**Background**

A maker of plastic construction toys sells peg-and-hole building kits. It wants a radio-controlled robot, a skier, that a child builds from blocks, drives round the room and takes apart again so that the pieces can be used in other figures. The maker already has a 2.4 GHz handset.

**Goals**

- It reads as a skier, with a face, a hat, two skis and two poles. The arms pole as it drives.
- It drives forward and back and steers on hard indoor floors, at 0.15 to 0.3 m/s, so that a child can follow it.
- It doesn't fall over when it starts or stops.
- A child joins the pieces by hand, without tools or glue, with no more than 25 N for any one peg or bush.
- Nothing breaks if a child holds or turns a wheel, or holds an arm, while the motors run.

**Constraints**

- 100,000 robots a year.
- At most 300 mm high, 145 mm wide and 220 mm long, with the arms and poles in any position. At most 450 g with cells.
- 6 V from household cells. The cells can be reached only with a tool, and the fastener must stay with its cover.
- The pieces must join the maker's range: round holes of 4.4 mm on an 8 mm square grid, blocks 8 mm thick with their outer holes 6 mm from the edge, and hexagon shafts of 3.7 mm across flats.
- The maker is an injection moulder. Its presses run one material at a time. Factory staff assemble closed units only; the child does the rest.

**Design reasoning**

**What the loads are**

At an estimated 400 g the figure weighs 3.9 N, about 2 N on each of two wheels. With a friction of 0.4 and a 25 mm wheel radius, a wheel slips at 2 × 0.4 × 0.025 = 0.02 N m. Driving is therefore easy. The hard cases are a child's hand on a wheel or an arm, and a tall figure that starts and stops.

**Skis that catch instead of slide**

| Choice | Taken | Rejected, and why |
|---|---|---|
| Support | Two wheels; skis 13 mm above the floor | Skis that carry half the weight drag 2 × 0.3 = 0.6 N, against 2 × 0.4 = 0.8 N of grip |
| Motors | Side by side, shafts pointing opposite ways | End to end: each needs 25 mm plus 16.5 mm to the leg, so 83 mm between the legs instead of 56, and 156 mm overall |
| Wheel drive | Gearbox, then 3 to 1 outside the leg | Wheel straight on the gearbox: 0.69 m/s |
| Arm drive | Rubber tyre on one crank disc | Gears on both sides tie the two wheels together, so the robot can't steer |
| Cells | Four AAA | Four AA add about 46 g and leave 4 g of the limit |

The figure nods about 7° forward or 11° back before a ski touches the floor. The legs are 8 mm blocks of 3 × 21 holes. Their holes are the bearings for the wheel, drive, crank and shoulder shafts.

**From 12,000 rpm to walking a skier**

Each side has a 130-size motor, 6 V, 12,000 rpm free. Four stages of 10 to 26 teeth, module 0.5, give 45.7 to 1. Outside the leg a 10-tooth pinion drives a 30-tooth wheel gear. Module 1.6 puts their centres 1.6 × 40 / 2 = 32 mm apart, exactly four pitches. The wheel rolls on its own tooth tips, 50.2 mm across. The total is 137 to 1: 88 rpm, or 0.23 m/s unloaded.

| Axis | Needs | Has |
|---|---|---|
| Wheel | 0.02 N m | 0.0041 × (0.35 − 0.16) × 137 × 0.92⁵ = 0.07 N m at 0.35 A |
| Crank | 0.3 N × 22.8 mm = 0.007 N m | 2 N on the tyre, so a friction of 0.3 / 2 = 0.15 is enough |
| Shoulders, hands | passive | plain pins in 4.4 mm holes |

A motor stalled at a full 6 V would put 0.14 N m on the output gear, or 0.14 / 0.0065 = 22 N on its teeth, and a twisted wheel could put on more. So the output gear drives through a ratchet: a drum with 24 notches and a hub with four sprung fingers. Greased, it should slip at 0.065 to 0.09 N m, which holds the tooth force to 14 N.

The pinion then loads its shaft with 0.09 / 0.008 / cos 20° = 12 N, 4.2 mm outside the leg. That is 50 N mm, or about 10 MPa in a 3.7 mm acetal shaft. With the 90 N mm of torque it comes to about 19 MPa, against 65 at yield.

**Arms that pole and can be held**

The crank shaft lies four pitches above the pinion. The right disc carries a hollow tyre, 45.6 mm across, which the pinion dents by about 0.6 mm. At 3 N/mm that is 2 N, enough to turn the arms. If an arm is held, the tyre slips. The left disc is bare, so the motors stay independent.

The crank pins stand 11.3 mm out, on the diagonal of a hole square. Each holds the middle of a 21-hole pole whose first hole is pinned to the hand. The arms swing about 20°, 120° apart in phase. The pinion's teeth end 0.8 mm short of the pole that sweeps past them, and the pole tips stay about 18 mm off the floor.

**Pegs a child can push**

A round peg is 4.36 mm, with two small lands 4.43 mm across. The 0.03 mm of interference at 3.5 to 4 N per 0.01 mm gives about 11 N. Pegs on block edges are oval, 4.43 by 4.0 mm. They grip across the row and have room along it, so a long row still goes in when two mouldings have shrunk differently. Gears and discs grip the shafts on lands too, at 10 to 15 N; bushes take about 20 N.

**Cells, board and leads**

A case on the back, 55 × 102 × 32 mm without its pegs, holds the cells and the board: receiver, controller and one H-bridge per motor. A slide switch, a resettable fuse and a diode against reversed cells protect the supply. The controller cuts a motor after 1 s above 0.45 A. At half power, where a stall on fresh cells draws only 0.9 / 2 = 0.45 A, it needs a limit of 0.35 A, still to be added. Each motor has a two-core lead that leaves the drive block through a grommet, runs up the side of the case clear of the door, and ends in a keyed plug. The door has two tabs and an M3 screw held captive by a washer.

**Materials and moulds**

At 100,000 robots a year every moulded shape earns its own mould, and one leg, arm or motor shell serves both sides.

| Pieces | Material | Process and what it asks |
|---|---|---|
| Blocks, frames, adapters, eye backs | ABS | Injection moulded; thin walls and ribs, 1° draft, holes straight only where pegs grip |
| Motor shells, gear covers | ABS | Injection moulded; 1.4 mm walls, screw posts |
| Shafts, headed pins, slit bushes, pinions, crank discs, clutch hubs, last cluster gears | Acetal | Injection moulded; runs dry in ABS holes |
| Wheel, cluster and output gears | PA6 | Injection moulded; pin gates on sunk faces |
| Red bushes | LDPE | Injection moulded; soft, grips all round |
| Tyre, lead grommets | TPE | Injection moulded separately |
| Case, door, eye domes | PC | Injection moulded |
| Pupils | PET | Die cut |
| Cell contacts | Spring steel, 0.25 mm, nickel plated | Stamped and bent |
| Board | FR4 | Two layers |

Bought: motors, capacitors, steel gear pins, screws, insert, washer, switch, sockets, plugs and cells.

**Order of building, and service**

The factory closes three kinds of unit: the drive block, the case and the eyes. Motor pinions go on before the gears, while an anvil still reaches each motor's tail.

The child presses adapters on the drive block, then the right leg, the crank shaft and the left leg. Pinions, wheels and discs follow, then chest, back block, case and head. The shoulder shaft, poles and arms come last, before the cells and plugs. Steps in the ends of the adapters let a lever, not drawn yet, part them; taking apart is to be tested. For new cells, only the door comes off.

**Check against the brief**

| Target | Verdict |
|---|---|
| Height 300 mm | Met: 267 mm |
| Width 145 mm | Met: 129 mm over the shoulder bushes |
| Length 220 mm | Met: 197 mm with a pole at its rearmost |
| Mass 450 g | To be tested: estimate 400 g |
| 0.15 to 0.3 m/s | Met by calculation at 6 V: 0.23 m/s free, 0.21 at 0.25 A a motor; missed below 0.25 × 5 + 5.2 × 0.15 / 0.23 = 4.6 V, so on spent cells: the maker must say how far cells may run down, or the gearing must change |
| Skier whose arms pole as it drives | Face, hat, skis and poles met; arms to be tested with the right motor at half power, as when the handset calls for the left one alone |
| Drives and steers | To be tested on real floors: each wheel has its own motor |
| Doesn't fall over | Not shown: centre of mass to be worked out against the ski ends, then starts and stops tested |
| 25 N a joint | To be tested: pegs 5 to 18 N with matched cavities, bushes about 20 N |
| Held wheel or arm | To be worked out: teeth at 14 N, fatigue of the clutch fingers at 1.4 % strain. To be tested: clutch and tyre slip; warmth of the right motor held at half power |
| 6 V; cells behind a tool, fastener captive | Met: four AAA in series, M3 screw with a retaining washer |
| Fits the range | Sizes met: 4.4 mm holes, 8 mm blocks, 6 mm edges, 3.7 mm shafts. Forearm and wheel holes lie off the square grid, and one hole in each arm is 6.4 mm wide, so the maker must be asked; grip to be tested |
| 100,000 a year, one material a shot | One material met: no two-material pieces. Output not shown: needs cavities and cycle times |

Weak spots still open:

- The pegs grip by 0.03 mm, and ordinary moulding scatters by 0.1 mm. The cavities must be matched to 0.015 mm, or a peg may take 0.13 × 400 = 52 N.
- At rest the figure balances on two teeth of each wheel, about 5 mm apart, so it will nod onto its skis, whose drag must be worked out.
- The arms move only when the right motor runs. So when the handset calls for the left motor alone, the controller must also run the right one, the same way at half power; this isn't in the model yet. Even on spent cells, where half power brings the stall down from 0.6 A to 0.3 A, that gives 0.0041 × (0.3 − 0.16) × 137 × 0.92⁵ = 0.05 N m at the wheel; wheel and arms together ask at most 0.02 + 0.007 × 3 × 19.8 / 45.6 = 0.03 N m. Right turns get wider, about 120 mm in radius against 40 mm to the left. Half power is where the trial starts: the right motor's final speed has to be found by test on the floor, forward and back.
- Bushes are set by hand on plain shafts, and the play in the pins lets the arms lean a little. If they rub on the poles, they need longer bearings.
- With a wheel held, the clutch may ratchet until the button is released, if the mean current stays under 0.45 A. At half power on spent cells, a held right wheel stalls its motor at 0.3 A, which isn't cut: with 6 / 1.2 = 5 ohms in the winding, 0.3² × 5 = 0.45 W warms it until the button is released. For both, the controller needs a time limit.

design.py (build123d, millimetres) builds the pieces and their assembly, and ends with product, the parts list, where each made piece names the folder of its shop programs. Its other words: bodies: what moves as one, the first standing still; joins: how the copies of a body hold; joints: a tree, each at 0 in the pose drawn; stops: copies that meet at the end of a range; loops: pins that close a linkage; couples: gears, screws, belts and cables; rolls: how it runs on the floor; cables: drawn only; order: each copy with the way it comes from, and how far; show: about six seconds of the product at work; along: threaded on before the wire is fixed; yearly: how many are made in a year; spec: the ratings, loads, sizes and flows of such a product; drives: what moves each axis. Part 1 of 2:

FILE: design.py
"""Skier of a radio-controlled peg-and-hole building kit. It faces -y; its left is +x."""
from math import acos, atan2, cos, degrees, pi, radians, sin, sqrt, tan

from build123d import *


# ---- The kit's system
PITCH = 8
HOLE = 4.4
# A round peg slips into HOLE and grips on two small lands only. They take 3.5 to 4 N for each 0.01 of interference:
# 11 N a peg as drawn, and 5 to 18 N with the cavities matched to 0.015.
PEG = 4.36
PEG_OVER_LANDS = 4.43
PEG_LAND = (0.5, 1.4, 2.6)  # wide, from, to
# The pegs on the edges of a block, and four on the receiver, are slightly oval, and work as diamond pins: they grip across the row, on their two crests,
# and each may stand 0.12 off its hole along the row, which is what the shrinkage of two mouldings differs by.
PEG_RELIEVED = 4  # along the row
PEG_LENGTH = 3.4  # one length on every piece; it seats in every hole and socket
PEG_POCKET = (2.1, 1.8)
PEG_WEB = 1.6
LEAD_IN = 0.3
INSIDE_FILLET = 0.75  # half a wall, where the walls of a housing meet its floor
INSIDE_CORNER = 1  # where they meet each other
SEAT = 2.8  # the straight part of a hole
DRAFT = 1
FINE_DRAFT = 0.6
RING_DRAFT = 1.5
FLOAT = 0.2  # end float at each running face
BLOCK = 8  # thickness of a block
MARGIN = 6  # from an outer hole to the block's edge
RIM = 1.1
WEB = 2
RING = 7.1
RIB = 2
RIB_HEIGHT = 2.3
FRAME = 4  # thickness of a frame
FRAME_WIDTH = 15
FRAME_MARGIN = 5.5
FRAME_RIM = 1.4
FRAME_RECESS = 0.8
LINK_MARGIN = 4.5
ADAPTER = 4.5  # thickness of an adapter
ADAPTER_RECESS = 1.7
ADAPTER_SOCKET = PEG_LENGTH + 0.1
PRY_STEP = (2.5, 1.6)
END_NOTCH = 0.9
PEG_CORE = 2
SHAFT_FLATS = 3.7
SHAFT_CORNERS = 4.15  # runs in HOLE
# A hub slides onto SHAFT_FLATS, drives by the hexagon and grips on two lands: 10 to 15 N to push on or pull off.
SOCKET_FLATS = 3.74
SOCKET_OVER_LANDS = 3.66
SOCKET_LAND = (0.6, 3)  # wide, long
SOCKET_LOBE = 0.9  # the gears' sockets are stars, with a lobe at each corner
RED_BUSH_FLATS = 3.67  # soft, so it grips all round: about 20 N
SLIT_BUSH_FLATS = 3.64  # springs open at its slit: about 20 N
BUSH = 10
BUSH_LENGTH = 8
BUSH_WAIST = 7.6
BUSH_FLANGE = 1.3
BUSH_SLIT = (7.8, 1)
PIN_LENGTH = 20
PIN_HEAD = 11
PIN_HEAD_LENGTH = 4.2
PIN_NECK = 4
SHORT_SHAFT = 22
AXLE = 42
CRANK_SHAFT = 86
SHOULDER_SHAFT = 126

# ---- Gears, discs and linkage
PRESSURE_ANGLE = 20
MODULE = 1.6
WHEEL_TEETH = 30
PINION_TEETH = 10
SHIFT = 0.3  # plus on pinions, minus on wheels
BACKLASH = 0.16  # of the module, for a pair
WHEEL_RADIUS = 25.1
PINION_RADIUS = 9.9
WHEEL_FACE = 6.4  # the pinions too: the poles sweep past their teeth
WHEEL_RIM = 19.6
WHEEL_HUB = 8
WHEEL_HOLE_PHASE = 20
HUB_LENGTH = 8
DISC = 37
DISC_WIDTH = 7.8
DISC_GROOVE = 34
DISC_FLANGE = 1.3
DISC_WALL = 1.6
DISC_GATE = (10.5, 225)  # radius and angle of the gate's dimple
CRANK_PIN_FLOOR = 1.2  # the crank pin is pushed home against it
GATE_DIMPLE = (2, 0.4)  # across, deep: the stub of a pin gate stays below the face
CRANK = PITCH * sqrt(2)
# The tyre is hollow and gives 3 N/mm under a tooth. Less the play of both shafts, the pinion dents it 0.6: 2 N, where the arms ask 0.3 N along the tread.
TYRE = 45.6
TYRE_RIBS = 69  # three to each tooth of the pinion
TYRE_GROOVE = (0.5, 1)
TYRE_WALL = 1  # under the tread, at the outer side and round the disc
TYRE_STRETCH = 0.5  # the tyre is drawn as moulded, before it is stretched on
TYRE_INSET = 0.4  # keeps the rubber off leg and pole
ARM_BEND = 45
UPPER_HOLES = 7
LOWER_HOLES = 5
ELBOW_GAP = 5  # from the bend to the next hole
ARM_WIDE_HOLE = 6.4
POLE_HOLES = 21
LEFT_CRANK = 202  # from +y toward +z
RIGHT_CRANK = LEFT_CRANK + 120  # two flats of the shaft further on

# ---- Eyes
EYE = 20
EYE_STAND = 4
EYE_FLANGE = 1.2
EYE_PLUG = 1
EYE_CEMENT = 0.1  # the dome is sealed on over the loose pupil
DOME_WALL = 1.1
DOME_SKIRT = 2.6
DOME_CROWN = 2.8
DOME_RADIUS = (EYE**2 / 4 + DOME_CROWN**2) / (2 * DOME_CROWN)
PUPIL = 11
PUPIL_SHEET = 0.5

# ---- Drive block. Its pieces have x fore and aft, y upright and z along the axles.
DRIVE_DEPTH = 26
DRIVE_HEIGHT = 52
DRIVE_HALF = 3.5 * PITCH - ADAPTER
DRIVE_WALL = 1.4
SEAM = 15.5
FRONT_PEGS = 18  # also the cover's parting
SEAM_GROOVE = 0.25  # each shell's half of the groove along the middle seam
SHELL_PAD = (15, 14.5, 1.3)  # fore and aft, along the axles, high: on top of the right shell, and so under the left one
NOTCH = (6.3, 19.3, 21.5)  # inner corner of the cover's screw recesses
COVER_SCREWS = (9.1, 22.1)
SHELL_SCREWS = (7.5, 3)
SHELL_SPIGOT = 2
LEAD_NOTCH = (7.4, 2.6, 1.75)  # off the middle, wide, deep
GROMMET_SQUEEZE = 0.3
GROMMET_FLANGE = (6, 3.4, 1)
CORE_PITCH = 1.1  # of a two-core lead
MOTOR_OFFSET = 16.8
MOTOR_FACE = 11.5
FLOOR_STEP = 6.8
# 130-size motor
MOTOR_DIAMETER = 20.1
MOTOR_FLATS = 15.1
MOTOR_LENGTH = 25
MOTOR_EDGE = 0.8
MOTOR_NOSE = (6.15, 1.7)
MOTOR_TAIL = (9.9, 2.3)
MOTOR_SHAFT = (2, 9.4)  # its knurl is drawn plain
MOTOR_FLOAT = 0.3
MOTOR_TAG = (3, 23.5, 2)  # off the middle, behind the face, high
FINE_MODULE = 0.5
FINE_WHEEL = 26
FINE_PINION = 10
FINE_FACE = 1.4
LAST_FACE = 3
MOTOR_PINION = 3
LAYER = 1.8
FIRST_LAYER = 13.5
GEAR_COLLAR = (3.2, 0.2)  # each gear runs on this plain collar, inside the teeth of the pinion below
GEAR_FLOAT = 0.1
GEAR_GATE = 4  # radius at which the gate's dimple lies
GEAR_PIN = (1.5, 12)  # ISO 2338, shut in at both ends, and so bought to a close length
IDLE_PIN_START = 12
GEAR_PLAY = 0.12
PIN_PRESS = 0.02
PIN_FLOOR = 0.8
PINION_PRESS = 0.05
THRUST_BOSS = 3.6
# Overload clutch: the output gear's notched drum drives the hub through four sprung fingers, two pushed and two pulled either way round.
# Greased, it ratchets at 0.065 to 0.09 N m, with 1.4 % of strain in the fingers
DRUM = 14
DRUM_CREST = 5.9  # radius
DRUM_NOTCHES = (24, 0.3)  # how many, deep
DRUM_FLOOR = 0.8
FINGER = (1.1, 3)  # thick, high
FINGER_GAP = 0.2  # from a finger's back to the crests
FINGER_NOSE = 75  # degrees from its spoke
FINGER_SPOKE = 1.4
OUTPUT_HUB = 7
OUTPUT_END = 27.7
OUTPUT_WEB = 1.2
HUB_FLOOR = 1  # the drive shaft is pushed home against it
TURRET = (14.6, 1.2)  # the cover's room for the drum: across, wall
STAGE_CENTRES = FINE_MODULE * (FINE_WHEEL + FINE_PINION) / 2
IDLE_PIN = (sqrt(STAGE_CENTRES**2 - (MOTOR_OFFSET / 2) ** 2), MOTOR_OFFSET / 2)
LAST_LAYER = FIRST_LAYER + 3 * LAYER
GEAR_TOP = LAST_LAYER + LAST_FACE
DRUM_START = GEAR_TOP + 2 * FLOAT
FINGER_START = DRUM_START + DRUM_FLOOR + GEAR_FLOAT
FINGER_END = FINGER_START + FINGER[1]
HUB_START = LAST_LAYER + OUTPUT_WEB + 2 * FLOAT
MIDDLE_PIN_START = HUB_START - FLOAT - GEAR_PIN[1]  # the hub's closed floor shuts this pin in, with or without a drive shaft
GEAR_FLOOR = MOTOR_FACE + DRIVE_WALL
TAIL_FLOOR = SEAM - 0.5
# Tapping screws ST2.2
SCREW = 2.2
SCREW_PILOT = 1.75  # in ABS
CASE_PILOT = 1.9  # in PC
SCREW_CLEAR = 2.4
SCREW_HEAD = 4.2
SCREW_BOSS = 4.4
CASE_BOSS = 4.8
SHORT_SCREW = 6.5
LONG_SCREW = 16

# ---- Receiver. Its pieces have x across, y upright and z backward from the seam.
CASE_WIDTH = 55
CASE_HEIGHT = 102
CASE_FRONT = 24
CASE_BACK = 8
CASE_WALL = 1.5
CASE_CORNER = 3
CASE_EDGE = 1.2
CASE_SCREWS = (22.5, 46)
CASE_PEG_CORE = 1.8  # in its oval pegs
WELL = 4.7
WELL_WALL = 1.4
WELL_SOCKET = 1
SIDE_SLOT = (27, 20, 2.5)  # middle, long, deep
SIDE_HOLES = [(45, 1.2), (37, 2)]  # in the left side: height, deep; the upper one is blind
TOP_NOTCH = (5, 0.6, 6)  # in the top edge over each screw: wide, deep, long
CELL = (10.3, 44.3)  # IEC LR03 (AAA): 43.3 to 44.5 long, with a minus face of 4.3 or more that may lie 0.5 deep
CELL_PITCH = 11.3
BAY_START = -37.5
BAY_FLOOR = -5
BAY_WALL = 1.4
BAY_RIB = 3
DOOR_WIDTH = 47
DOOR_START = -48.3
DOOR_GAP = 0.2
DOOR_TAB = (4.2, 2.2, 1.3)  # wide, beyond the edge, thick
DOOR_SCREW_AT = -44.6
DOOR_SCREW = (3, 6, 5.6, 2.4)  # ISO 7045 M3 x 6: thread, long, head across and high
DOOR_CLEAR = 3.4
INSERT = (4, 4)  # brass, M3, set in hot: across, long
KEEPER = (6, 0.5)  # holds the door's screw captive and bears on the insert
# Cell contacts. A leaf gives 7 N/mm: each is pressed 0.5 by the shortest cell and 1.1 by the longest, and springs back from 2
STRIP = 0.25
STRIP_RADIUS = 1
CONTACT_FOOT = 3
CONTACT_GAP = 2  # between two contacts
CONTACT_GRIP = 0.02  # on each face of the foot
BARB = (0.25, 0.8, 2.2)  # high, from, to
CONTACT_PAD = 0.8  # from a contact's back to the bay's wall
LEAF_WIDTH = 6.4
LEAF_TONGUE = 2.4  # the leaf narrows to this, and so reaches into a sunk minus face
LEAF_TAPER = 3
LEAF_STEM = 10
LEAF_FOLD = 165
LEAF_LENGTH = 5.1
LEAF_KINK = 40
LEAF_TAIL = 1.2
TAG = (3.4, 5)
TAG_HOLE = 1
LEAF_PRESS = 0.2  # drawn so far into the cell
LEAF_FREE = 10  # the fold is made so many degrees more open than it is drawn
CELL_STOPS = (1.1, -0.7)  # beyond the cell's plus end and its minus end
STOP_RIB = 1.3
LEAF_REACH = (STRIP + STRIP_RADIUS) * 2 + LEAF_LENGTH * sin(radians(LEAF_FOLD))
BAY_END = BAY_START + CELL[1] + 2 * (LEAF_REACH - LEAF_PRESS)
CELL_AXIS = BAY_FLOOR + CELL[0] / 2
BOARD = (49, 31, 1.6)
BOARD_MIDDLE = 33
BOARD_NOTCH = 5.5
# Places on the board, from its middle
BOARD_SCREWS = [(-20.5, -4), (20.5, -4)]
SOCKETS = [(12, -11), (1.5, -11)]
SWITCH_AT = (-11, -10.5)
LAMP_AT = (5.8, 13.3)
LAMP_WINDOW = 3
SUPPLY_PADS = [(-21.5, -12.5), (21.5, -12.5)]
SOCKET_BODY = (7.4, 5.75, 7)  # JST XH, two ways
SOCKET_PITCH = 2.5
SOCKET_ROW = 0.525  # the pins stand off the middle
SOCKET_FLOOR = 2
PLUG_BODY = (5.7, 4.1, 7.8)
SWITCH_BODY = (12.7, 6.7, 6.4)  # SS12D10
SWITCH_PITCH = 4.7
SWITCH_KNOB = (3, 5)
SWITCH_TRAVEL = 2.2
WIRE = 1
WIRE_HOLE = 0.85

# ---- Where things stand
AXLE_Z = 25
PINION_Z = AXLE_Z + 4 * PITCH
CRANK_Z = PINION_Z + 4 * PITCH
SHOULDER_Y, SHOULDER_Z = -2 * PITCH, CRANK_Z + 11 * PITCH
LEG_X, LEG_Y, LEG_Z = 4 * PITCH, -PITCH, SHOULDER_Z - 10 * PITCH
LEG_INSIDE, LEG_OUTSIDE = LEG_X - BLOCK / 2, LEG_X + BLOCK / 2
HIP_Y = 2 * PITCH
SKI_X, SKI_Y, SKI_Z = LEG_INSIDE - MARGIN, -2 * PITCH, AXLE_Z - PITCH
TAIL_Y = SKI_Y + 10 * PITCH
CHEST_Y, CHEST_Z = LEG_Y - PITCH - MARGIN - BLOCK / 2, SHOULDER_Z - 4 * PITCH
BACK_Y = MARGIN + BLOCK / 2
CASE_Y, CASE_Z = BACK_Y + BLOCK / 2 + CASE_FRONT, 148
NECK_Z = CHEST_Z + 5 * PITCH + MARGIN + BLOCK / 2
FACE_Y, FACE_Z = CHEST_Y - PITCH, NECK_Z + BLOCK / 2 + MARGIN + 2 * PITCH
NOSE_Z, EYE_Z, HAT_Z = FACE_Z - PITCH, FACE_Z + PITCH, FACE_Z + 4 * PITCH
PEAK_Y = FACE_Y - BLOCK / 2 - MARGIN
HUB_X = LEG_OUTSIDE + FLOAT
POLE_X = HUB_X + DISC_WIDTH + FLOAT + FRAME / 2
ARM_X = POLE_X + FRAME / 2 + FLOAT + BLOCK / 2  # the arms swing in planes, without the lean that the play of their pins allows
UPPER_ARM = (UPPER_HOLES - 2) * PITCH + ELBOW_GAP
FOREARM = (LOWER_HOLES - 2) * PITCH + ELBOW_GAP
POLE_SPAN = POLE_HOLES // 2 * PITCH

X, Y, Z = Vector(1, 0, 0), Vector(0, 1, 0), Vector(0, 0, 1)
UPRIGHT = (Align.CENTER, Align.CENTER, Align.MIN)
HANGING = (Align.CENTER, Align.CENTER, Align.MAX)
SLOPE = tan(radians(FINE_DRAFT))


# ---- Features that several pieces share
def polar(radius, angle):
    return Vector(radius * cos(radians(angle)), radius * sin(radians(angle)))


def level(z):
    return Plane.XY.offset(z)


def under(z):
    """The plane at z, looking down: its y runs the other way."""
    return Plane((0, 0, z), x_dir=X, z_dir=-Z)


def row(count):
    return [(k - (count - 1) / 2) * PITCH for k in range(count)]


def four(x, y):
    return [(sx * x, sy * y) for sx in (-1, 1) for sy in (-1, 1)]


def drafted(outline, root, tip, mode=Mode.ADD, angle=FINE_DRAFT):
    """A sketch on Plane.XY as a wall or pocket from z = root to z = tip, narrowing toward the tip."""
    with BuildPart() as prism:
        extrude(outline.sketch, abs(tip - root), dir=Z, taper=angle)
    with Locations((0, 0, root)):
        add(prism.part if tip > root else prism.part.mirror(Plane.XY), mode=mode)


def room(outline, mouth, floor):
    """A drafted pocket from z = mouth to z = floor, with a fillet round its floor."""
    with BuildPart() as core:
        extrude(outline.sketch, abs(floor - mouth), dir=Z)
        draft(core.faces().filter_by(Axis.Z, reverse=True), Plane.XY, FINE_DRAFT)
        fillet(core.faces().sort_by(Axis.Z)[-1].edges(), INSIDE_FILLET)
    with Locations((0, 0, mouth)):
        add(core.part if floor > mouth else core.part.mirror(Plane.XY), mode=Mode.SUBTRACT)


def post(diameter, root, tip, places, mode=Mode.ADD, angle=DRAFT):
    """Drafted round posts, or the cores of holes, from z = root to z = tip, where they have that diameter."""
    height = abs(tip - root)
    with Locations(level(root) if tip > root else under(root)):
        with Locations(*[(p[0], p[1] if tip > root else -p[1]) for p in map(tuple, places)]):
            Cone(diameter / 2 + height * tan(radians(angle)), diameter / 2, height, align=UPRIGHT, mode=mode)


def bore(diameter, mouth, end, places, seat=SEAT):
    """Holes from z = mouth to z = end: a lead-in and a straight seat, with draft beyond the seat."""
    r, lead, depth = diameter / 2, min(LEAD_IN, diameter / 8), abs(end - mouth)
    if depth > seat:
        wall = [(r, lead), (r, seat), (r - (depth - seat) * tan(radians(DRAFT)), depth)]
    else:
        wall = [(r, lead), (r, depth)]
    with BuildPart() as core:
        with BuildSketch(Plane.XZ):
            Polygon((0, 0), (r + lead, 0), *wall, (0, depth), align=None)
        revolve(axis=Axis.Z)
    with Locations(*[Pos(p[0], p[1], mouth) * Rot(180 * (end < mouth), 0, 0) for p in map(tuple, places)]):
        add(core.part, mode=Mode.SUBTRACT)


def hex_socket(mouth, end, places=((0, 0),), flats=SOCKET_FLATS, grip=0, star=False):
    """Seats for the kit's shafts, with a lead-in; two corners lie along x. grip: the length of the two lands at the far end."""
    corner, way = flats / sqrt(3), 1 if end > mouth else -1
    with BuildSketch(level(mouth)) as seats:
        with Locations(*places):
            RegularPolygon(corner, 6)
            if star:
                with PolarLocations(corner, 6):
                    Circle(SOCKET_LOBE / 2)
    extrude(seats.sketch, end - mouth, mode=Mode.SUBTRACT)
    if grip:
        with BuildSketch(level(end)) as lands:
            with Locations(*places):
                with PolarLocations(SOCKET_OVER_LANDS / 2 + 0.1, 2, 90):
                    Rectangle(0.2, SOCKET_LAND[0])
        extrude(lands.sketch, -way * grip)
    with Locations(*[Pos(p[0], p[1], mouth) * Rot(90 - 90 * way, 0, 0) for p in map(tuple, places)]):
        Cone(corner + 0.15, corner - 0.35, 0.5, align=UPRIGHT, mode=Mode.SUBTRACT)


def gate_dimple(face, inward, at):
    post(GATE_DIMPLE[0], face, face + inward * GATE_DIMPLE[1], [at], Mode.SUBTRACT, angle=15)


def peg():
    """A peg along x from the origin, its root a little inside the wall and its lands toward +y and -y."""
    r, crest, (wide, start, end) = PEG / 2, PEG_OVER_LANDS / 2, PEG_LAND
    arc = degrees(wide / crest)
    with BuildPart() as part:
        with BuildSketch():
            Polygon((-0.5, 0), (PEG_LENGTH, 0), (PEG_LENGTH, r - LEAD_IN), (PEG_LENGTH - LEAD_IN, r), (-0.5, r), align=None)
        revolve(axis=Axis.X)
        with BuildSketch(*[Plane.XY.rotated((turn - arc / 2, 0, 0)) for turn in (0, 180)]):
            Polygon((start, r - 0.1), (end + 0.4, r - 0.1), (end, crest), (start, crest), align=None)
        revolve(axis=Axis.X, revolution_arc=arc)
    return part.part


def relieved_peg(pockets=False):
    """A peg along x from the origin that grips toward +z and -z and has room along y. On a block's edge it is cored from both faces."""
    with BuildPart() as part:
        with BuildSketch(Plane.YZ.offset(-0.5)):
            Ellipse(PEG_RELIEVED / 2, PEG_OVER_LANDS / 2)
        extrude(amount=PEG_LENGTH + 0.5)
        chamfer(part.faces().sort_by(Axis.X)[-1].edges(), LEAD_IN)
        if pockets:
            with BuildSketch(level(PEG_WEB / 2), under(PEG_WEB / -2)):
                with Locations((0.3 + PEG_POCKET[0] / 2, 0)):
                    Rectangle(*PEG_POCKET)
            extrude(amount=PEG, mode=Mode.SUBTRACT)
    return part.part


def tooth_outline(module, teeth, shift, tip=None):
    """An involute wheel with fully rounded roots and a tooth on +x."""
    angle = radians(PRESSURE_ANGLE)
    base, root = module * teeth / 2 * cos(angle), module * (teeth / 2 - 1.25 + shift)
    tip = tip or module * (teeth / 2 + 1 + shift)

    def half(radius):
        roll = acos(min(base / radius, 1))
        return degrees((pi / 2 + 2 * shift * tan(angle) - BACKLASH / 2) / teeth + tan(angle) - angle - tan(roll) + roll)

    flank = [base, 0.6 * base + 0.4 * tip, tip]
    with BuildSketch() as wheel:
        with BuildLine(mode=Mode.PRIVATE) as tooth:
            for side in (-1, 1):
                ThreePointArc(*[polar(r, side * half(r)) for r in flank])
            Line(polar(tip, -half(tip)), polar(tip, half(tip)))
            ThreePointArc(polar(base, half(base)), polar(root, 180 / teeth), polar(base, 360 / teeth - half(base)))
        make_face([edge.rotate(Axis.Z, k * 360 / teeth) for k in range(teeth) for edge in tooth.edges()])
    return wheel.sketch


def waffle_block(outline, holes, ribs, pegs, wide=None):
    """A block: rim, web in the middle, a ring round each hole, ribs from ring to ring, and pegs (place, angle) on the edges."""
    edge_peg = relieved_peg(pockets=True)
    plain = [h for h in holes if h is not wide]
    with BuildPart() as block:
        with BuildSketch():
            Polygon(*outline, align=None)
        extrude(amount=BLOCK / 2, taper=DRAFT)
        with BuildSketch(mode=Mode.PRIVATE) as pocket:
            Polygon(*outline, align=None)
            offset(amount=-RIM, kind=Kind.INTERSECTION)
        drafted(pocket, BLOCK / 2, WEB / 2, Mode.SUBTRACT)
        post(RING, WEB / 2, BLOCK / 2, plain, angle=RING_DRAFT)
        with BuildSketch(level(WEB / 2)):
            for middle, length, angle in ribs:
                with Locations(middle):
                    Rectangle(length, RIB, rotation=angle)
        extrude(amount=RIB_HEIGHT)
        if wide:
            post(ARM_WIDE_HOLE + 4, WEB / 2, BLOCK / 2, [wide], angle=2 * RING_DRAFT)
            bore(ARM_WIDE_HOLE, BLOCK / 2, 0, [wide])
        bore(HOLE, BLOCK / 2, 0, plain)
        mirror(about=Plane.XY)
        with Locations(*[Pos(place) * Rot(0, 0, angle) for place, angle in pegs]):
            add(edge_peg)
    return block.part


def straight_block(columns, rows):
    """Pegs stand at the odd holes on +x and +y and at the even holes opposite, so that neighbours interleave."""
    xs, ys = row(columns), row(rows)
    a, b = xs[-1] + MARGIN, ys[-1] + MARGIN
    ribs = [((x, 0), 2 * b - RIM, 90) for x in xs] + [((0, y), 2 * a - RIM, 0) for y in ys if columns > 1]
    pegs = [((a, y), 0) for y in ys[::2]] + [((-a, y), 180) for y in ys[1::2]]
    pegs += [((x, b), 90) for x in xs[::2]] + [((x, -b), 270) for x in xs[1::2] or xs]
    return waffle_block([(-a, -b), (a, -b), (a, b), (-a, b)], [(x, y) for x in xs for y in ys], ribs, pegs)


def flat_frame(count):
    places, length = [(x, 0) for x in row(count)], (count - 1) * PITCH + 2 * FRAME_MARGIN
    with BuildPart() as frame:
        with BuildSketch():
            Rectangle(length, FRAME_WIDTH)
        extrude(amount=FRAME / 2, taper=DRAFT)
        with BuildSketch(level(FRAME / 2)):
            Rectangle(length - 2 * FRAME_RIM, FRAME_WIDTH - 2 * FRAME_RIM)
            Rectangle(length, RIB, mode=Mode.SUBTRACT)
            with Locations(*places):
                Circle(RING / 2, mode=Mode.SUBTRACT)
        extrude(amount=-FRAME_RECESS, mode=Mode.SUBTRACT)
        bore(HOLE, FRAME / 2, 0, places)
        mirror(about=Plane.XY)
    return frame.part


def adapter(count, through=False):
    """Sockets on the face and cored pegs behind the odd ones; each end has a notch and a step for the kit's lever."""
    places, a = [(x, 0) for x in row(count)], row(count)[-1] + MARGIN
    back_peg = peg()
    with BuildPart() as part:
        with BuildSketch():
            Rectangle(2 * a, 2 * MARGIN)
            with Locations((-a, 0), (a, 0)):
                RegularPolygon(END_NOTCH, 4, mode=Mode.SUBTRACT)
        extrude(amount=ADAPTER, taper=DRAFT)
        with BuildSketch(level(ADAPTER)):
            Rectangle(2 * (a - FRAME_RIM), 2 * (MARGIN - RIM))
            Rectangle(2 * a, RIB + 1, mode=Mode.SUBTRACT)
            with Locations(*places):
                Circle(RING / 2, mode=Mode.SUBTRACT)
        extrude(amount=-ADAPTER_RECESS, mode=Mode.SUBTRACT)
        with Locations((a, MARGIN, 0), (-a, -MARGIN, 0)):
            Box(2 * PRY_STEP[0], 2 * MARGIN, 2 * PRY_STEP[1], mode=Mode.SUBTRACT)
        with Locations(*[Pos(p) * Rot(0, 90, 0) for p in places[::2]]):
            add(back_peg)
        bore(HOLE, ADAPTER, ADAPTER - ADAPTER_SOCKET, places)
        post(PEG_CORE, ADAPTER - ADAPTER_SOCKET, 1.2 - PEG_LENGTH, places[::2], Mode.SUBTRACT)
        if through:
            bore(HOLE, 0, ADAPTER - ADAPTER_SOCKET, places[1::2])
    return part.part


def hex_shaft(length):
    """Along z from 0: a hexagon with rounded corners and chamfered ends."""
    r = SHAFT_CORNERS / 2
    with BuildPart() as shaft:
        with BuildSketch(Plane.XZ):
            Polygon((0, 0), (r - 0.5, 0), (r, 0.5), (r, length - 0.5), (r - 0.5, length), (0, length), align=None)
        revolve(axis=Axis.Z)
        with BuildSketch():
            RegularPolygon(SHAFT_FLATS / sqrt(3), 6)
        extrude(amount=length, mode=Mode.INTERSECT)
    return shaft.part


def slit_bush(length):
    r, waist = BUSH / 2, BUSH_WAIST / 2
    with BuildPart() as bush:
        with BuildSketch(Plane.XZ):
            Polygon((0, 0), (r, 0), (r, BUSH_FLANGE - 0.1), (waist, BUSH_FLANGE), (waist, length - BUSH_FLANGE), (r, length - BUSH_FLANGE + 0.1), (r, length), (0, length), align=None)
        revolve(axis=Axis.Z)
        hex_socket(0, length, flats=SLIT_BUSH_FLATS)
        with BuildSketch():
            Rectangle(*BUSH_SLIT)
        extrude(amount=length, mode=Mode.SUBTRACT)
    return bush.part


# ---- Kit pieces
def make_chest_block():
    return straight_block(3, 11)


def make_strip_block():
    return straight_block(1, 11)


def make_leg_block():
    return straight_block(3, 21)


def make_back_block():
    return straight_block(9, 5)


def make_square_block():
    return straight_block(5, 5)


def make_hat_block():
    return straight_block(1, 5)


def make_ski_block():
    strip = straight_block(1, 21)
    with BuildPart() as ski:
        add(strip)
        with Locations((0, -SKI_Y, PITCH), (0, -SKI_Y, -PITCH)):  # a saddle under the axle's bush
            Cylinder(BUSH / 2 + 0.3, 2 * MARGIN + 1, rotation=(0, 90, 0), mode=Mode.SUBTRACT)
    return ski.part


def make_arm_block():
    """The shoulder hole is the origin; the upper arm hangs along -y and the forearm turns toward -x."""
    elbow, along, below = Vector(0, -UPPER_ARM), polar(1, 270 - ARM_BEND), polar(1, -ARM_BEND)
    upper = [Vector(0, (1 - k) * PITCH) for k in range(UPPER_HOLES)]
    lower = [elbow + along * (ELBOW_GAP + k * PITCH) for k in range(LOWER_HOLES)]
    top, tip = upper[0] + Y * MARGIN, lower[-1] + along * MARGIN
    mitre = polar(MARGIN / cos(radians(ARM_BEND / 2)), -ARM_BEND / 2)
    outline = [top + X * MARGIN, top - X * MARGIN, elbow - mitre, tip - below * MARGIN, tip + below * MARGIN, elbow + mitre]
    ribs = [((top + elbow) / 2, (top - elbow).length - RIM, 90), ((tip + elbow) / 2, (tip - elbow).length - RIM, 90 - ARM_BEND), (elbow, RIB + 1, 90 - ARM_BEND / 2)]
    pegs = [(top, 90), (tip, 270 - ARM_BEND)]
    pegs += [(h + X * MARGIN, 0) for h in upper[::2]] + [(h - X * MARGIN, 180) for h in upper[1::2]]
    pegs += [(h + below * MARGIN, -ARM_BEND) for h in lower[::2]] + [(h - below * MARGIN, 180 - ARM_BEND) for h in lower[1::2]]
    return waffle_block(outline, upper + lower, ribs, pegs, wide=upper[3])


def make_hat_frame():
    return flat_frame(5)


def make_pole_frame():
    return flat_frame(POLE_HOLES)


def make_link_frame():
    with BuildPart() as link:
        with BuildSketch():
            Rectangle(10 * PITCH + 2 * LINK_MARGIN, BLOCK - 0.4)
        extrude(amount=FRAME / 2, taper=DRAFT)
        with Locations(*[(x, 0, FRAME / 2) for x in row(10)]):  # cored between the holes
            Box(1.2, BLOCK - 3, FRAME - WEB + 0.4, mode=Mode.SUBTRACT)
        bore(HOLE, FRAME / 2, 0, [(x, 0) for x in row(11)])
        mirror(about=Plane.XY)
    return link.part


def make_long_adapter():
    return adapter(5)


def make_short_adapter():
    return adapter(3, through=True)


def make_short_shaft():
    return hex_shaft(SHORT_SHAFT)


def make_axle():
    return hex_shaft(AXLE)


def make_crank_shaft():
    return hex_shaft(CRANK_SHAFT)


def make_shoulder_shaft():
    return hex_shaft(SHOULDER_SHAFT)


def make_headed_pin():
    """The shank runs along z from the underside of the head, which has a groove for a finger nail."""
    shank, r, neck, h = hex_shaft(PIN_LENGTH + 1), PIN_HEAD / 2, PIN_NECK / 2, PIN_HEAD_LENGTH
    with BuildPart() as pin:
        with BuildSketch(Plane.XZ) as head:
            Polygon((0, 0), (r, -0.1), (r, -1.5), (neck, -1.6), (neck, 1.6 - h), (r, 1.5 - h), (r, 0.1 - h), (0, -h), align=None)
            fillet(head.vertices().group_by(Axis.X)[-1], 0.5)
        revolve(axis=Axis.Z)
        with Locations((0, 0, -1)):
            add(shank)
    return pin.part


def make_red_bush():
    with BuildPart() as bush:
        Cone(BUSH / 2, BUSH / 2 - BUSH_LENGTH * SLOPE, BUSH_LENGTH, align=UPRIGHT)
        fillet(bush.edges().sort_by(Axis.Z)[-1], 0.6)
        hex_socket(0, BUSH_LENGTH, flats=RED_BUSH_FLATS)
    return bush.part


def make_white_bush():
    return slit_bush(BUSH_LENGTH)


def make_half_bush():
    return slit_bush(BUSH_LENGTH / 2)


def make_wheel_gear():
    """About its middle plane. Six seats on a ring of two pitches, stars and round in turn, and three holes one pitch out."""
    teeth = tooth_outline(MODULE, WHEEL_TEETH, -SHIFT, WHEEL_RADIUS)
    outer = [polar(2 * PITCH, WHEEL_HOLE_PHASE + 60 * k) for k in range(6)]
    inner = [polar(PITCH, WHEEL_HOLE_PHASE + 90 + 120 * k) for k in range(3)]
    with BuildPart() as wheel:
        extrude(teeth, WHEEL_FACE / 2)
        post(2 * WHEEL_RIM, WHEEL_FACE / 2, WEB / 2, [(0, 0)], Mode.SUBTRACT)
        with BuildSketch(level(WEB / 2)):
            with PolarLocations(WHEEL_RIM - 0.5, 6, WHEEL_HOLE_PHASE):
                Rectangle(3, 2 * RIB)
            with PolarLocations(PITCH / 2, 3, WHEEL_HOLE_PHASE + 90):
                Rectangle(3, 2 * RIB)
        extrude(amount=1.2)
        post(RING - 0.4, WEB / 2, WHEEL_FACE / 2 - 0.4, outer + inner)
        post(WHEEL_HUB, WEB / 2, HUB_LENGTH / 2, [(0, 0)])
        bore(HOLE, WHEEL_FACE / 2 - 0.4, 0, outer[1::2] + inner)
        hex_socket(WHEEL_FACE / 2 - 0.4, 0, outer[::2], grip=SOCKET_LAND[1] / 2, star=True)
        hex_socket(HUB_LENGTH / 2, 0, grip=SOCKET_LAND[1] / 2, star=True)
        mirror(about=Plane.XY)
    return wheel.part


def make_pinion():
    teeth = tooth_outline(MODULE, PINION_TEETH, SHIFT, PINION_RADIUS)
    with BuildPart() as pinion:
        extrude(teeth, WHEEL_FACE / 2)
        post(WHEEL_HUB + 2.6, WHEEL_FACE / 2, WEB / 2, [(0, 0)], Mode.SUBTRACT)
        post(RING, WEB / 2, HUB_LENGTH / 2, [(0, 0)])
        hex_socket(HUB_LENGTH / 2, 0, grip=SOCKET_LAND[1] / 2, star=True)
        mirror(about=Plane.XY)
    return pinion.part


def make_crank_disc():
    """A pulley, open toward the leg at z = 0. Four seats on a square of two pitches; the one on +x is blind and takes the crank pin."""
    r, floor, w = DISC / 2, DISC_GROOVE / 2, DISC_WIDTH
    seats, roof = [polar(CRANK, 90 * k) for k in range(4)], DISC_WIDTH - DISC_WALL
    with BuildPart() as disc:
        with BuildSketch(Plane.XZ):
            Polygon((0, 0), (r, 0), (r, DISC_FLANGE - 0.2), (floor, DISC_FLANGE + 0.2), (floor, w - DISC_FLANGE - 0.2), (r, w - DISC_FLANGE + 0.2), (r, w), (0, w), align=None)
        revolve(axis=Axis.Z)
        post(DISC_GROOVE - 2 * DISC_WALL, 0, roof, [(0, 0)], Mode.SUBTRACT)
        with BuildSketch(level(roof)):
            with PolarLocations(floor - DISC_WALL - 0.5, 4):
                Rectangle(2.4, HOLE)
        extrude(amount=-3)
        post(RING, roof, roof - 3, seats[1:])
        post(RING - 0.8, roof, 0, seats[:1])
        post(RING, roof, 0, [(0, 0)])
        bore(HOLE, w, roof - 3, seats[1:], seat=w)
        hex_socket(w, CRANK_PIN_FLOOR, seats[:1], grip=SOCKET_LAND[1])
        hex_socket(0, w, grip=SOCKET_LAND[1] + HUB_X + w - CRANK_SHAFT / 2)
        gate_dimple(w, -1, polar(*DISC_GATE))
    return disc.part


def make_tyre():
    """A ribbed ring with a bead that lies in the disc's groove; it is hollow from the leg's side, so that the tread springs."""
    r, seat, bead, w = TYRE / 2, (DISC - TYRE_STRETCH) / 2, DISC_GROOVE / 2 + 0.2, DISC_WIDTH
    inner, outer, side = seat + TYRE_WALL, r - TYRE_GROOVE[0] - TYRE_WALL, w - TYRE_INSET - TYRE_WALL
    with BuildPart() as tyre:
        with BuildSketch(Plane.XZ):
            Polygon((seat, TYRE_INSET), (r, TYRE_INSET), (r, w - TYRE_INSET), (seat, w - TYRE_INSET), (seat, w - DISC_FLANGE), (bead, w - DISC_FLANGE - 0.4), (bead, DISC_FLANGE + 0.4), (seat, DISC_FLANGE), align=None)
            Polygon((inner, TYRE_INSET), (outer, TYRE_INSET), (outer - 0.1, side), (inner + 0.1, side), align=None, mode=Mode.SUBTRACT)
        revolve(axis=Axis.Z)
        with BuildSketch():
            with PolarLocations(r, TYRE_RIBS):
                Rectangle(2 * TYRE_GROOVE[0], TYRE_GROOVE[1])
        extrude(amount=w, mode=Mode.SUBTRACT)
    return tyre.part


def make_eye_back():
    """z = 0 lies on the face."""
    back_peg = peg()
    with BuildPart() as eye:
        with Locations((0, 0, EYE_STAND)):
            Cylinder(EYE / 2, EYE_FLANGE, align=UPRIGHT)
            Cylinder(EYE / 2 - DOME_WALL - EYE_CEMENT, EYE_FLANGE + EYE_PLUG, align=UPRIGHT)
        chamfer(eye.edges().sort_by(Axis.Z)[-1], 0.2)
        post(RING - 0.4, EYE_STAND, 0, [(0, 0)])
        with Locations(Rot(0, 90, 0)):
            add(back_peg)
        post(PEG_CORE, -PEG_LENGTH, EYE_STAND - 0.5, [(0, 0)], Mode.SUBTRACT)
    return eye.part


def eye_cap(less=0):
    """The dome's outside, or what lies that much inside it."""
    with BuildPart() as cap:
        Cylinder(EYE / 2 - less, EYE, align=UPRIGHT)
        with Locations((0, 0, DOME_SKIRT + DOME_CROWN - DOME_RADIUS)):
            Sphere(DOME_RADIUS - less, mode=Mode.INTERSECT)
    return cap.part


def make_eye_dome():
    outside, inside = eye_cap(), eye_cap(DOME_WALL)
    with BuildPart() as dome:
        add(outside)
        fillet(dome.edges().filter_by(GeomType.CIRCLE).sort_by(SortBy.LENGTH)[-2:].sort_by(Axis.Z)[-1], 1)
        add(inside, mode=Mode.SUBTRACT)
    return dome.part


def make_pupil():
    with BuildPart() as pupil:
        Cylinder(PUPIL / 2, PUPIL_SHEET, align=UPRIGHT)
    return pupil.part


# ---- Drive block
SCREW_POSTS = [(-SHELL_SCREWS[0], SHELL_SCREWS[1]), (SHELL_SCREWS[0], -SHELL_SCREWS[1])]
PILOT_POSTS = [(x, -y) for x, y in SCREW_POSTS]
MOTOR_END = MOTOR_LENGTH - MOTOR_FACE + MOTOR_FLOAT
COVER_SEAT = NOTCH[2] - DRIVE_WALL
THRUST_SEAT = FIRST_LAYER - GEAR_COLLAR[1] - GEAR_FLOAT
TURRET_ROOF = OUTPUT_END - TURRET[1]


def make_motor_shell():
    """Half of the motor room, with the floor of a gear room on it. The floor carries this side's motor by its nose and the other by its tail."""
    wide, high = DRIVE_DEPTH - 2 * DRIVE_WALL, DRIVE_HEIGHT - 2 * DRIVE_WALL
    shallow = high / 2 + FLOOR_STEP - DRIVE_WALL
    with BuildPart() as shell:
        with BuildSketch():
            Rectangle(DRIVE_DEPTH, DRIVE_HEIGHT)
        extrude(amount=SEAM, taper=FINE_DRAFT)
        chamfer(shell.edges().group_by(Axis.Z)[-1], 0.2)
        with BuildSketch():
            Rectangle(DRIVE_DEPTH + 1, DRIVE_HEIGHT + 1)
            Rectangle(DRIVE_DEPTH - 2 * SEAM_GROOVE, DRIVE_HEIGHT - 2 * SEAM_GROOVE, mode=Mode.SUBTRACT)
        extrude(amount=SEAM_GROOVE, mode=Mode.SUBTRACT)
        with BuildSketch():
            with Locations((0, -DRIVE_HEIGHT / 2)):
                Rectangle(SHELL_PAD[0], 2 * SHELL_PAD[2])
        extrude(amount=SHELL_PAD[1], taper=FINE_DRAFT)
        # motor room
        for width, start, end, floor in ((wide, -high / 2, high / 2, MOTOR_FACE), (wide, -high / 2, -FLOOR_STEP, MOTOR_END),
                                         (SHELL_PAD[0] - 2 * DRIVE_WALL, -(high + SHELL_PAD[2]) / 2, -MOTOR_OFFSET, MOTOR_END)):
            with BuildSketch(mode=Mode.PRIVATE) as outline:
                with Locations((0, (start + end) / 2)):
                    RectangleRounded(width, end - start, INSIDE_CORNER)
            room(outline, 0, floor)
        # gear room, with solid corners for the cover's screws
        for floor, length in ((TAIL_FLOOR, high), (GEAR_FLOOR, shallow)):
            with BuildSketch(level(floor)):
                with Locations((0, (high - length) / 2)):
                    Rectangle(wide - 0.4, length - 0.4)
                with Locations(*four(COVER_SCREWS[0] + SCREW_BOSS / 2, COVER_SCREWS[1] + SCREW_BOSS / 2)):
                    RectangleRounded(2 * SCREW_BOSS + 0.6, 2 * SCREW_BOSS + 0.6, SCREW_BOSS / 2, mode=Mode.SUBTRACT)
            extrude(amount=SEAM - floor, mode=Mode.SUBTRACT)
        gear_floor = shell.edges().filter_by_position(Axis.Z, GEAR_FLOOR - 0.01, GEAR_FLOOR + 0.01)
        fillet(gear_floor.sort_by(Axis.Y)[1:], INSIDE_FILLET)  # all but the step, where a screw's head bears
        post(SCREW_BOSS, SEAM, COVER_SEAT, four(*COVER_SCREWS))
        bore(SCREW_PILOT, COVER_SEAT, NOTCH[2] - SHORT_SCREW - 0.5, four(*COVER_SCREWS))
        # posts that join the two shells
        post(SCREW_BOSS + 0.1, MOTOR_FACE, SHELL_SPIGOT, SCREW_POSTS)
        post(SCREW_CLEAR, GEAR_FLOOR, SHELL_SPIGOT, SCREW_POSTS, Mode.SUBTRACT)
        post(SCREW_BOSS, MOTOR_FACE, -SHELL_SPIGOT, PILOT_POSTS)
        bore(SCREW_PILOT, -SHELL_SPIGOT, LONG_SCREW - GEAR_FLOOR + 2, PILOT_POSTS)
        post(SCREW_CLEAR - 0.4, GEAR_FLOOR, LONG_SCREW - GEAR_FLOOR + 3.2, PILOT_POSTS, Mode.SUBTRACT)
        # seats of gear pins and motors
        post(THRUST_BOSS, GEAR_FLOOR, THRUST_SEAT, [IDLE_PIN])
        post(THRUST_BOSS, GEAR_FLOOR, THRUST_SEAT + LAYER, [(0, 0)])
        post(THRUST_BOSS, MOTOR_FACE, MIDDLE_PIN_START - PIN_FLOOR, [(0, 0)])
        bore(GEAR_PIN[0] - PIN_PRESS, THRUST_SEAT, IDLE_PIN_START, [IDLE_PIN])
        bore(GEAR_PIN[0] - PIN_PRESS, THRUST_SEAT + LAYER, MIDDLE_PIN_START, [(0, 0)], seat=GEAR_PIN[1])
        bore(MOTOR_NOSE[0] + 0.1, MOTOR_FACE, GEAR_FLOOR, [(0, MOTOR_OFFSET)])
        bore(MOTOR_TAIL[0] + 0.1, MOTOR_END, SEAM, [(0, -MOTOR_OFFSET)])
        # ways out for the leads
        with Locations(*[(DRIVE_DEPTH / 2, side * LEAD_NOTCH[0], 0) for side in (-1, 1)]):
            Box(2 * DRIVE_WALL + 1, LEAD_NOTCH[1], 2 * LEAD_NOTCH[2], mode=Mode.SUBTRACT)
    return shell.part


def make_gear_cover():
    roof, cover_peg = DRIVE_HALF - DRIVE_WALL, peg()
    side_pegs = four(PITCH, 2 * PITCH)
    with BuildPart() as cover:
        with BuildSketch(mode=Mode.PRIVATE) as outline:
            Rectangle(DRIVE_DEPTH - 0.2, DRIVE_HEIGHT - 0.2)
        drafted(outline, FRONT_PEGS, DRIVE_HALF)
        drafted(outline, FRONT_PEGS, SEAM)
        with Locations(*[(x, y, NOTCH[2]) for x, y in four(NOTCH[0] + PITCH / 2, NOTCH[1] + PITCH / 2)]):
            Box(PITCH, PITCH, PITCH, align=UPRIGHT, mode=Mode.SUBTRACT)
        # gear room
        with BuildSketch(level(SEAM)):
            Rectangle(DRIVE_DEPTH - 2 * DRIVE_WALL - 0.2, DRIVE_HEIGHT - 2 * DRIVE_WALL - 0.2)
        extrude(amount=COVER_SEAT - SEAM, taper=FINE_DRAFT, mode=Mode.SUBTRACT)
        with BuildSketch(level(COVER_SEAT)):
            Rectangle(DRIVE_DEPTH - 2 * DRIVE_WALL - 0.4, 2 * (NOTCH[1] - DRIVE_WALL))
            Rectangle(2 * (NOTCH[0] - DRIVE_WALL), DRIVE_HEIGHT - 2 * DRIVE_WALL - 0.4)
        extrude(amount=roof - COVER_SEAT, mode=Mode.SUBTRACT)
        bore(SCREW_CLEAR, NOTCH[2], COVER_SEAT, four(*COVER_SCREWS))
        # turret over the clutch, with the hub's bearing, and seat of the idle pin
        post(TURRET[0] + 2 * TURRET[1], DRIVE_HALF, OUTPUT_END, [(0, 0)])
        post(TURRET[0], roof, TURRET_ROOF, [(0, 0)], Mode.SUBTRACT, angle=FINE_DRAFT)
        post(OUTPUT_HUB + 3, TURRET_ROOF, FINGER_END + GEAR_FLOAT, [(0, 0)])
        bore(OUTPUT_HUB + 0.25, FINGER_END + GEAR_FLOAT, OUTPUT_END, [(0, 0)])
        post(GEAR_COLLAR[0], roof, GEAR_TOP + GEAR_FLOAT, [IDLE_PIN])
        post(THRUST_BOSS - 0.6, DRIVE_HALF, IDLE_PIN_START + GEAR_PIN[1] + PIN_FLOOR + FLOAT, [IDLE_PIN])
        bore(GEAR_PIN[0] + 0.05, GEAR_TOP + GEAR_FLOAT, IDLE_PIN_START + GEAR_PIN[1] + 0.05, [IDLE_PIN])
        # pegs
        with Locations(*[Pos(x, y, DRIVE_HALF) * Rot(0, -90, 0) for x, y in side_pegs]):
            add(cover_peg)
        post(PEG_CORE, DRIVE_HALF + PEG_LENGTH, DRIVE_HALF, side_pegs, Mode.SUBTRACT)
        with Locations(*[Pos(x, y, FRONT_PEGS) * Rot(0, 0, 180 * (x < 0)) for x, y in four(DRIVE_DEPTH / 2 - 0.1, 2 * PITCH)]):
            add(cover_peg)
    return cover.part


def make_lead_grommet():
    """The shells squeeze it onto a motor's lead; its flange lies inside the wall, below z = 0"""
    with BuildPart() as grommet:
        with BuildSketch():
            Rectangle(2 * LEAD_NOTCH[2] + GROMMET_SQUEEZE, LEAD_NOTCH[1] + GROMMET_SQUEEZE / 3)
        extrude(amount=DRIVE_WALL + 1)
        Box(*GROMMET_FLANGE, align=HANGING)
        with BuildSketch(level(-GROMMET_FLANGE[2])):
            SlotCenterToCenter(CORE_PITCH, WIRE)
        extrude(amount=2 * GROMMET_FLANGE[2] + DRIVE_WALL, mode=Mode.SUBTRACT)
    return grommet.part


def make_motor_pinion():
    teeth = tooth_outline(FINE_MODULE, FINE_PINION, SHIFT)
    with BuildPart() as pinion:
        extrude(teeth, MOTOR_PINION)
        bore(MOTOR_SHAFT[0] - PINION_PRESS, 0, MOTOR_PINION, [(0, 0)], seat=MOTOR_PINION)
    return pinion.part


def gear_underside(length):
    """The thrust collar under z = 0, the gate's dimple sunk into the face above it, and the bore that runs on a gear pin."""
    post(GEAR_COLLAR[0], 0, -GEAR_COLLAR[1], [(0, 0)])
    gate_dimple(0, 1, (0, GEAR_GATE))
    bore(GEAR_PIN[0] + GEAR_PLAY, -GEAR_COLLAR[1], length, [(0, 0)], seat=2 * length)


def cluster(length):
    wheel, pinion = tooth_outline(FINE_MODULE, FINE_WHEEL, -SHIFT), tooth_outline(FINE_MODULE, FINE_PINION, SHIFT)
    with BuildPart() as gear:
        extrude(wheel, FINE_FACE)
        extrude(pinion, length)
        gear_underside(length)
    return gear.part


def make_cluster_gear():
    return cluster(2 * LAYER - GEAR_COLLAR[1] - GEAR_FLOAT)


def make_last_cluster():
    return cluster(LAYER + LAST_FACE)


def make_output_gear():
    """The wheel runs free on the clutch hub and carries the notched drum"""
    wheel, (count, deep) = tooth_outline(FINE_MODULE, FINE_WHEEL, -SHIFT), DRUM_NOTCHES
    start, floor, end = DRUM_START - LAST_LAYER, DRUM_START + DRUM_FLOOR - LAST_LAYER, FINGER_END - LAST_LAYER
    with BuildPart() as gear:
        extrude(wheel, start)
        with Locations((0, 0, start)):
            Cone(DRUM / 2, DRUM / 2 - (end - start) * SLOPE, end - start, align=UPRIGHT)
        with BuildSketch(level(floor)):
            Polygon(*[polar(DRUM_CREST + deep * (1 - k % 2), 180 * k / count) for k in range(2 * count)], align=None)
        extrude(amount=end - floor, mode=Mode.SUBTRACT)
        bore(OUTPUT_HUB + GEAR_PLAY, floor, OUTPUT_WEB, [(0, 0)], seat=floor)
        gear_underside(OUTPUT_WEB)
    return gear.part

def make_clutch_hub():
    """The blind socket for the drive shaft, and two spokes that each carry two curved fingers, whose noses lie in the drum's notches"""
    back, half, deep = DRUM_CREST - FINGER_GAP, 180 / DRUM_NOTCHES[0], DRUM_NOTCHES[1]
    length, crest = OUTPUT_END - HUB_START, DRUM_CREST - 0.01
    with BuildPart() as hub:
        Cylinder(OUTPUT_HUB / 2, length, align=UPRIGHT)
        chamfer(hub.edges().filter_by(GeomType.CIRCLE), FLOAT)
        with BuildSketch(level(FINGER_START - HUB_START)):
            Circle(back)
            Circle(back - FINGER[0], mode=Mode.SUBTRACT)
            for turn in (90, 270):
                Polygon((0, 0), *[polar(DRUM, turn + side * (90 - FINGER_NOSE - half)) for side in (-1, 1)], align=None, mode=Mode.SUBTRACT)
                for nose in (turn + side * (90 - FINGER_NOSE) for side in (-1, 1)):
                    Polygon(polar(back - FINGER_GAP, nose - half), polar(crest, nose - half), polar(crest + deep, nose), polar(crest, nose + half), polar(back - FINGER_GAP, nose + half), align=None)
            Rectangle(2 * back - FINGER[0], FINGER_SPOKE)
            Circle(OUTPUT_HUB / 2)
        extrude(amount=FINGER[1])
        roots = [e for e in hub.edges().filter_by(Axis.Z) if abs(abs(e.center().Y) - FINGER_SPOKE / 2) < 0.01]
        fillet(roots, 0.4)
        hex_socket(length, HUB_FLOOR, grip=SOCKET_LAND[1])
    return hub.part


def make_motor():
    """Can and end cap, with the two solder tags on the flat that looks toward -y."""
    with BuildPart() as motor:
        with BuildSketch():
            Circle(MOTOR_DIAMETER / 2)
            Rectangle(MOTOR_DIAMETER, MOTOR_FLATS, mode=Mode.INTERSECT)
        extrude(amount=-MOTOR_LENGTH)
        fillet(motor.faces().filter_by(Axis.Z).edges(), MOTOR_EDGE)
        Cylinder(MOTOR_NOSE[0] / 2, MOTOR_NOSE[1], align=UPRIGHT)
        with Locations((0, 0, -MOTOR_LENGTH)):
            Cylinder(MOTOR_TAIL[0] / 2, MOTOR_TAIL[1], align=HANGING)
        with Locations(*[(side * MOTOR_TAG[0], -MOTOR_FLATS / 2, -MOTOR_TAG[1]) for side in (-1, 1)]):
            Box(2, 2 * MOTOR_TAG[2], 0.4)
        with Locations((0, 0, -MOTOR_LENGTH - 1)):
            Cylinder(MOTOR_SHAFT[0] / 2 + 0.03, 2 * MOTOR_LENGTH, align=UPRIGHT, mode=Mode.SUBTRACT)
        with Locations((0, 0, -MOTOR_LENGTH / 2)):
            Cylinder(6.6, 12.2, mode=Mode.SUBTRACT)
    return motor.part


def make_motor_rotor():
    with BuildPart() as rotor:
        with Locations((0, 0, MOTOR_SHAFT[1])):
            Cylinder(MOTOR_SHAFT[0] / 2, MOTOR_SHAFT[1] + MOTOR_LENGTH + 0.9, align=HANGING)
        chamfer(rotor.edges().sort_by(Axis.Z)[-1], 0.2)
        with Locations((0, 0, -MOTOR_LENGTH / 2)):
            Cylinder(6.3, 12)
    return rotor.part


def make_capacitor():
    """A ceramic disc that lies on the motor's flat; its legs end at z = 0, on the tags."""
    with BuildPart() as capacitor:
        with Locations((0, 0, 3.2)):
            Cylinder(2, 1.6, rotation=(90, 0, 0))
        with BuildSketch(Plane.XZ):
            for side in (-1, 1):
                Polygon(*[(side * x, z) for x, z in ((2.2, 0), (2.8, 0), (1, 3), (0.4, 3))][::side], align=None)
        extrude(amount=0.25, both=True)
    return capacitor.part


def make_gear_pin():
    with BuildPart() as pin:
        Cylinder(GEAR_PIN[0] / 2, GEAR_PIN[1], align=UPRIGHT)
        chamfer(pin.edges().filter_by(GeomType.CIRCLE), 0.15)
    return pin.part


def tapping_screw(length):
    r, head = SCREW / 2, SCREW_HEAD / 2
    with BuildPart() as screw:
        with BuildSketch(Plane.XZ):
            Polygon((0, -length), (0.2, -length), (r, 0.8 * SCREW - length), (r, 0), (head, 0), (head, 1.06), (1.4, 1.83), (0, 1.83), align=None)
        revolve(axis=Axis.Z)
        with BuildSketch(level(1.83)):
            Rectangle(2.2, 0.5)
            Rectangle(0.5, 2.2)
        extrude(amount=-1, mode=Mode.SUBTRACT)
    return screw.part


def make_short_screw():
    return tapping_screw(SHORT_SCREW)


def make_long_screw():
    return tapping_screw(LONG_SCREW)


# ---- Receiver
CASE_ROOF = CASE_BACK - CASE_WALL
INSERT_TOP = CASE_ROOF - KEEPER[1]
WELL_END = -BOARD[2]
WELL_SEAT = WELL_END - WELL_SOCKET - CASE_WALL
CELL_X = [(k - 1.5) * CELL_PITCH for k in range(4)]
BAY_SIZE = (4 * CELL_PITCH, BAY_END - BAY_START + 2 * CONTACT_PAD)
BAY_MIDDLE = (BAY_START + BAY_END) / 2
DOOR_END = BAY_END + CONTACT_PAD + BAY_WALL - DOOR_GAP
PEG_SQUARE = (0, CHEST_Z - CASE_Z)
OVAL_PEGS = [(x, PEG_SQUARE[1] + y) for x, y in four(2 * PITCH, 2 * PITCH)]
SPARE_PEGS = [(side * 2 * PITCH, PEG_SQUARE[1] + 6 * PITCH) for side in (-1, 1)]
CASE_ROOM = (CASE_WIDTH - 2 * CASE_WALL, CASE_HEIGHT - 2 * CASE_WALL, CASE_CORNER - CASE_WALL)


def on_board(places):
    return [(x, y + BOARD_MIDDLE) for x, y in places]


def case_half(depth):
    """The outside of one half, still solid."""
    with BuildPart() as half:
        with BuildSketch():
            RectangleRounded(CASE_WIDTH, CASE_HEIGHT, CASE_CORNER)
        extrude(amount=depth, taper=FINE_DRAFT)
        fillet(half.faces().sort_by(Axis.Z)[-1].edges(), CASE_EDGE)
    return half.part


def make_receiver_front():
    half, round_peg, oval_peg, wells = case_half(CASE_FRONT), peg(), relieved_peg(), four(*CASE_SCREWS)
    corner = (CASE_SCREWS[0] - WELL / 2 - WELL_WALL, CASE_SCREWS[1] - WELL / 2 - WELL_WALL)
    with BuildPart() as front:
        add(half, rotation=(180, 0, 0))
        with BuildSketch(mode=Mode.PRIVATE) as mouth:
            RectangleRounded(*CASE_ROOM)
        drafted(mouth, 0, WELL_END, Mode.SUBTRACT)
        with BuildSketch(mode=Mode.PRIVATE) as outline:  # with a filled corner round each screw's well
            Rectangle(CASE_ROOM[0], 2 * corner[1])
            Rectangle(2 * corner[0], CASE_ROOM[1])
            fillet(outline.vertices(), CASE_ROOM[2])
        room(outline, 0, CASE_WALL - CASE_FRONT)
        post(WELL, -CASE_FRONT, WELL_SEAT, wells, Mode.SUBTRACT)
        bore(CASE_BOSS + 0.2, WELL_END, WELL_END - WELL_SOCKET, wells)
        post(SCREW_CLEAR, WELL_SEAT, WELL_END, wells, Mode.SUBTRACT)
        with Locations(*[Pos(*at, -CASE_FRONT) * Rot(0, 0, direction(PEG_SQUARE, at) - 90) * Rot(0, 90, 0) for at in OVAL_PEGS]):  # relieved toward the square's middle
            add(oval_peg)
        with Locations(*[Pos(*at, -CASE_FRONT) * Rot(0, 90, 0) for at in SPARE_PEGS]):
            add(round_peg)
        for core, places in ((CASE_PEG_CORE, OVAL_PEGS), (PEG_CORE, SPARE_PEGS)):
            post(core, -CASE_FRONT - PEG_LENGTH, -CASE_FRONT, places, Mode.SUBTRACT)
        with Locations(*[(side * CASE_SCREWS[0], CASE_HEIGHT / 2, -CASE_FRONT) for side in (-1, 1)]):
            Box(TOP_NOTCH[0], 2 * (TOP_NOTCH[1] + CASE_FRONT * SLOPE), 2 * TOP_NOTCH[2], mode=Mode.SUBTRACT)
        for y, deep in SIDE_HOLES:
            with Locations((-CASE_WIDTH / 2, y, -CASE_FRONT / 2)):
                Cylinder(HOLE / 2, 2 * deep, rotation=(0, 90, 0), mode=Mode.SUBTRACT)
    return front.part
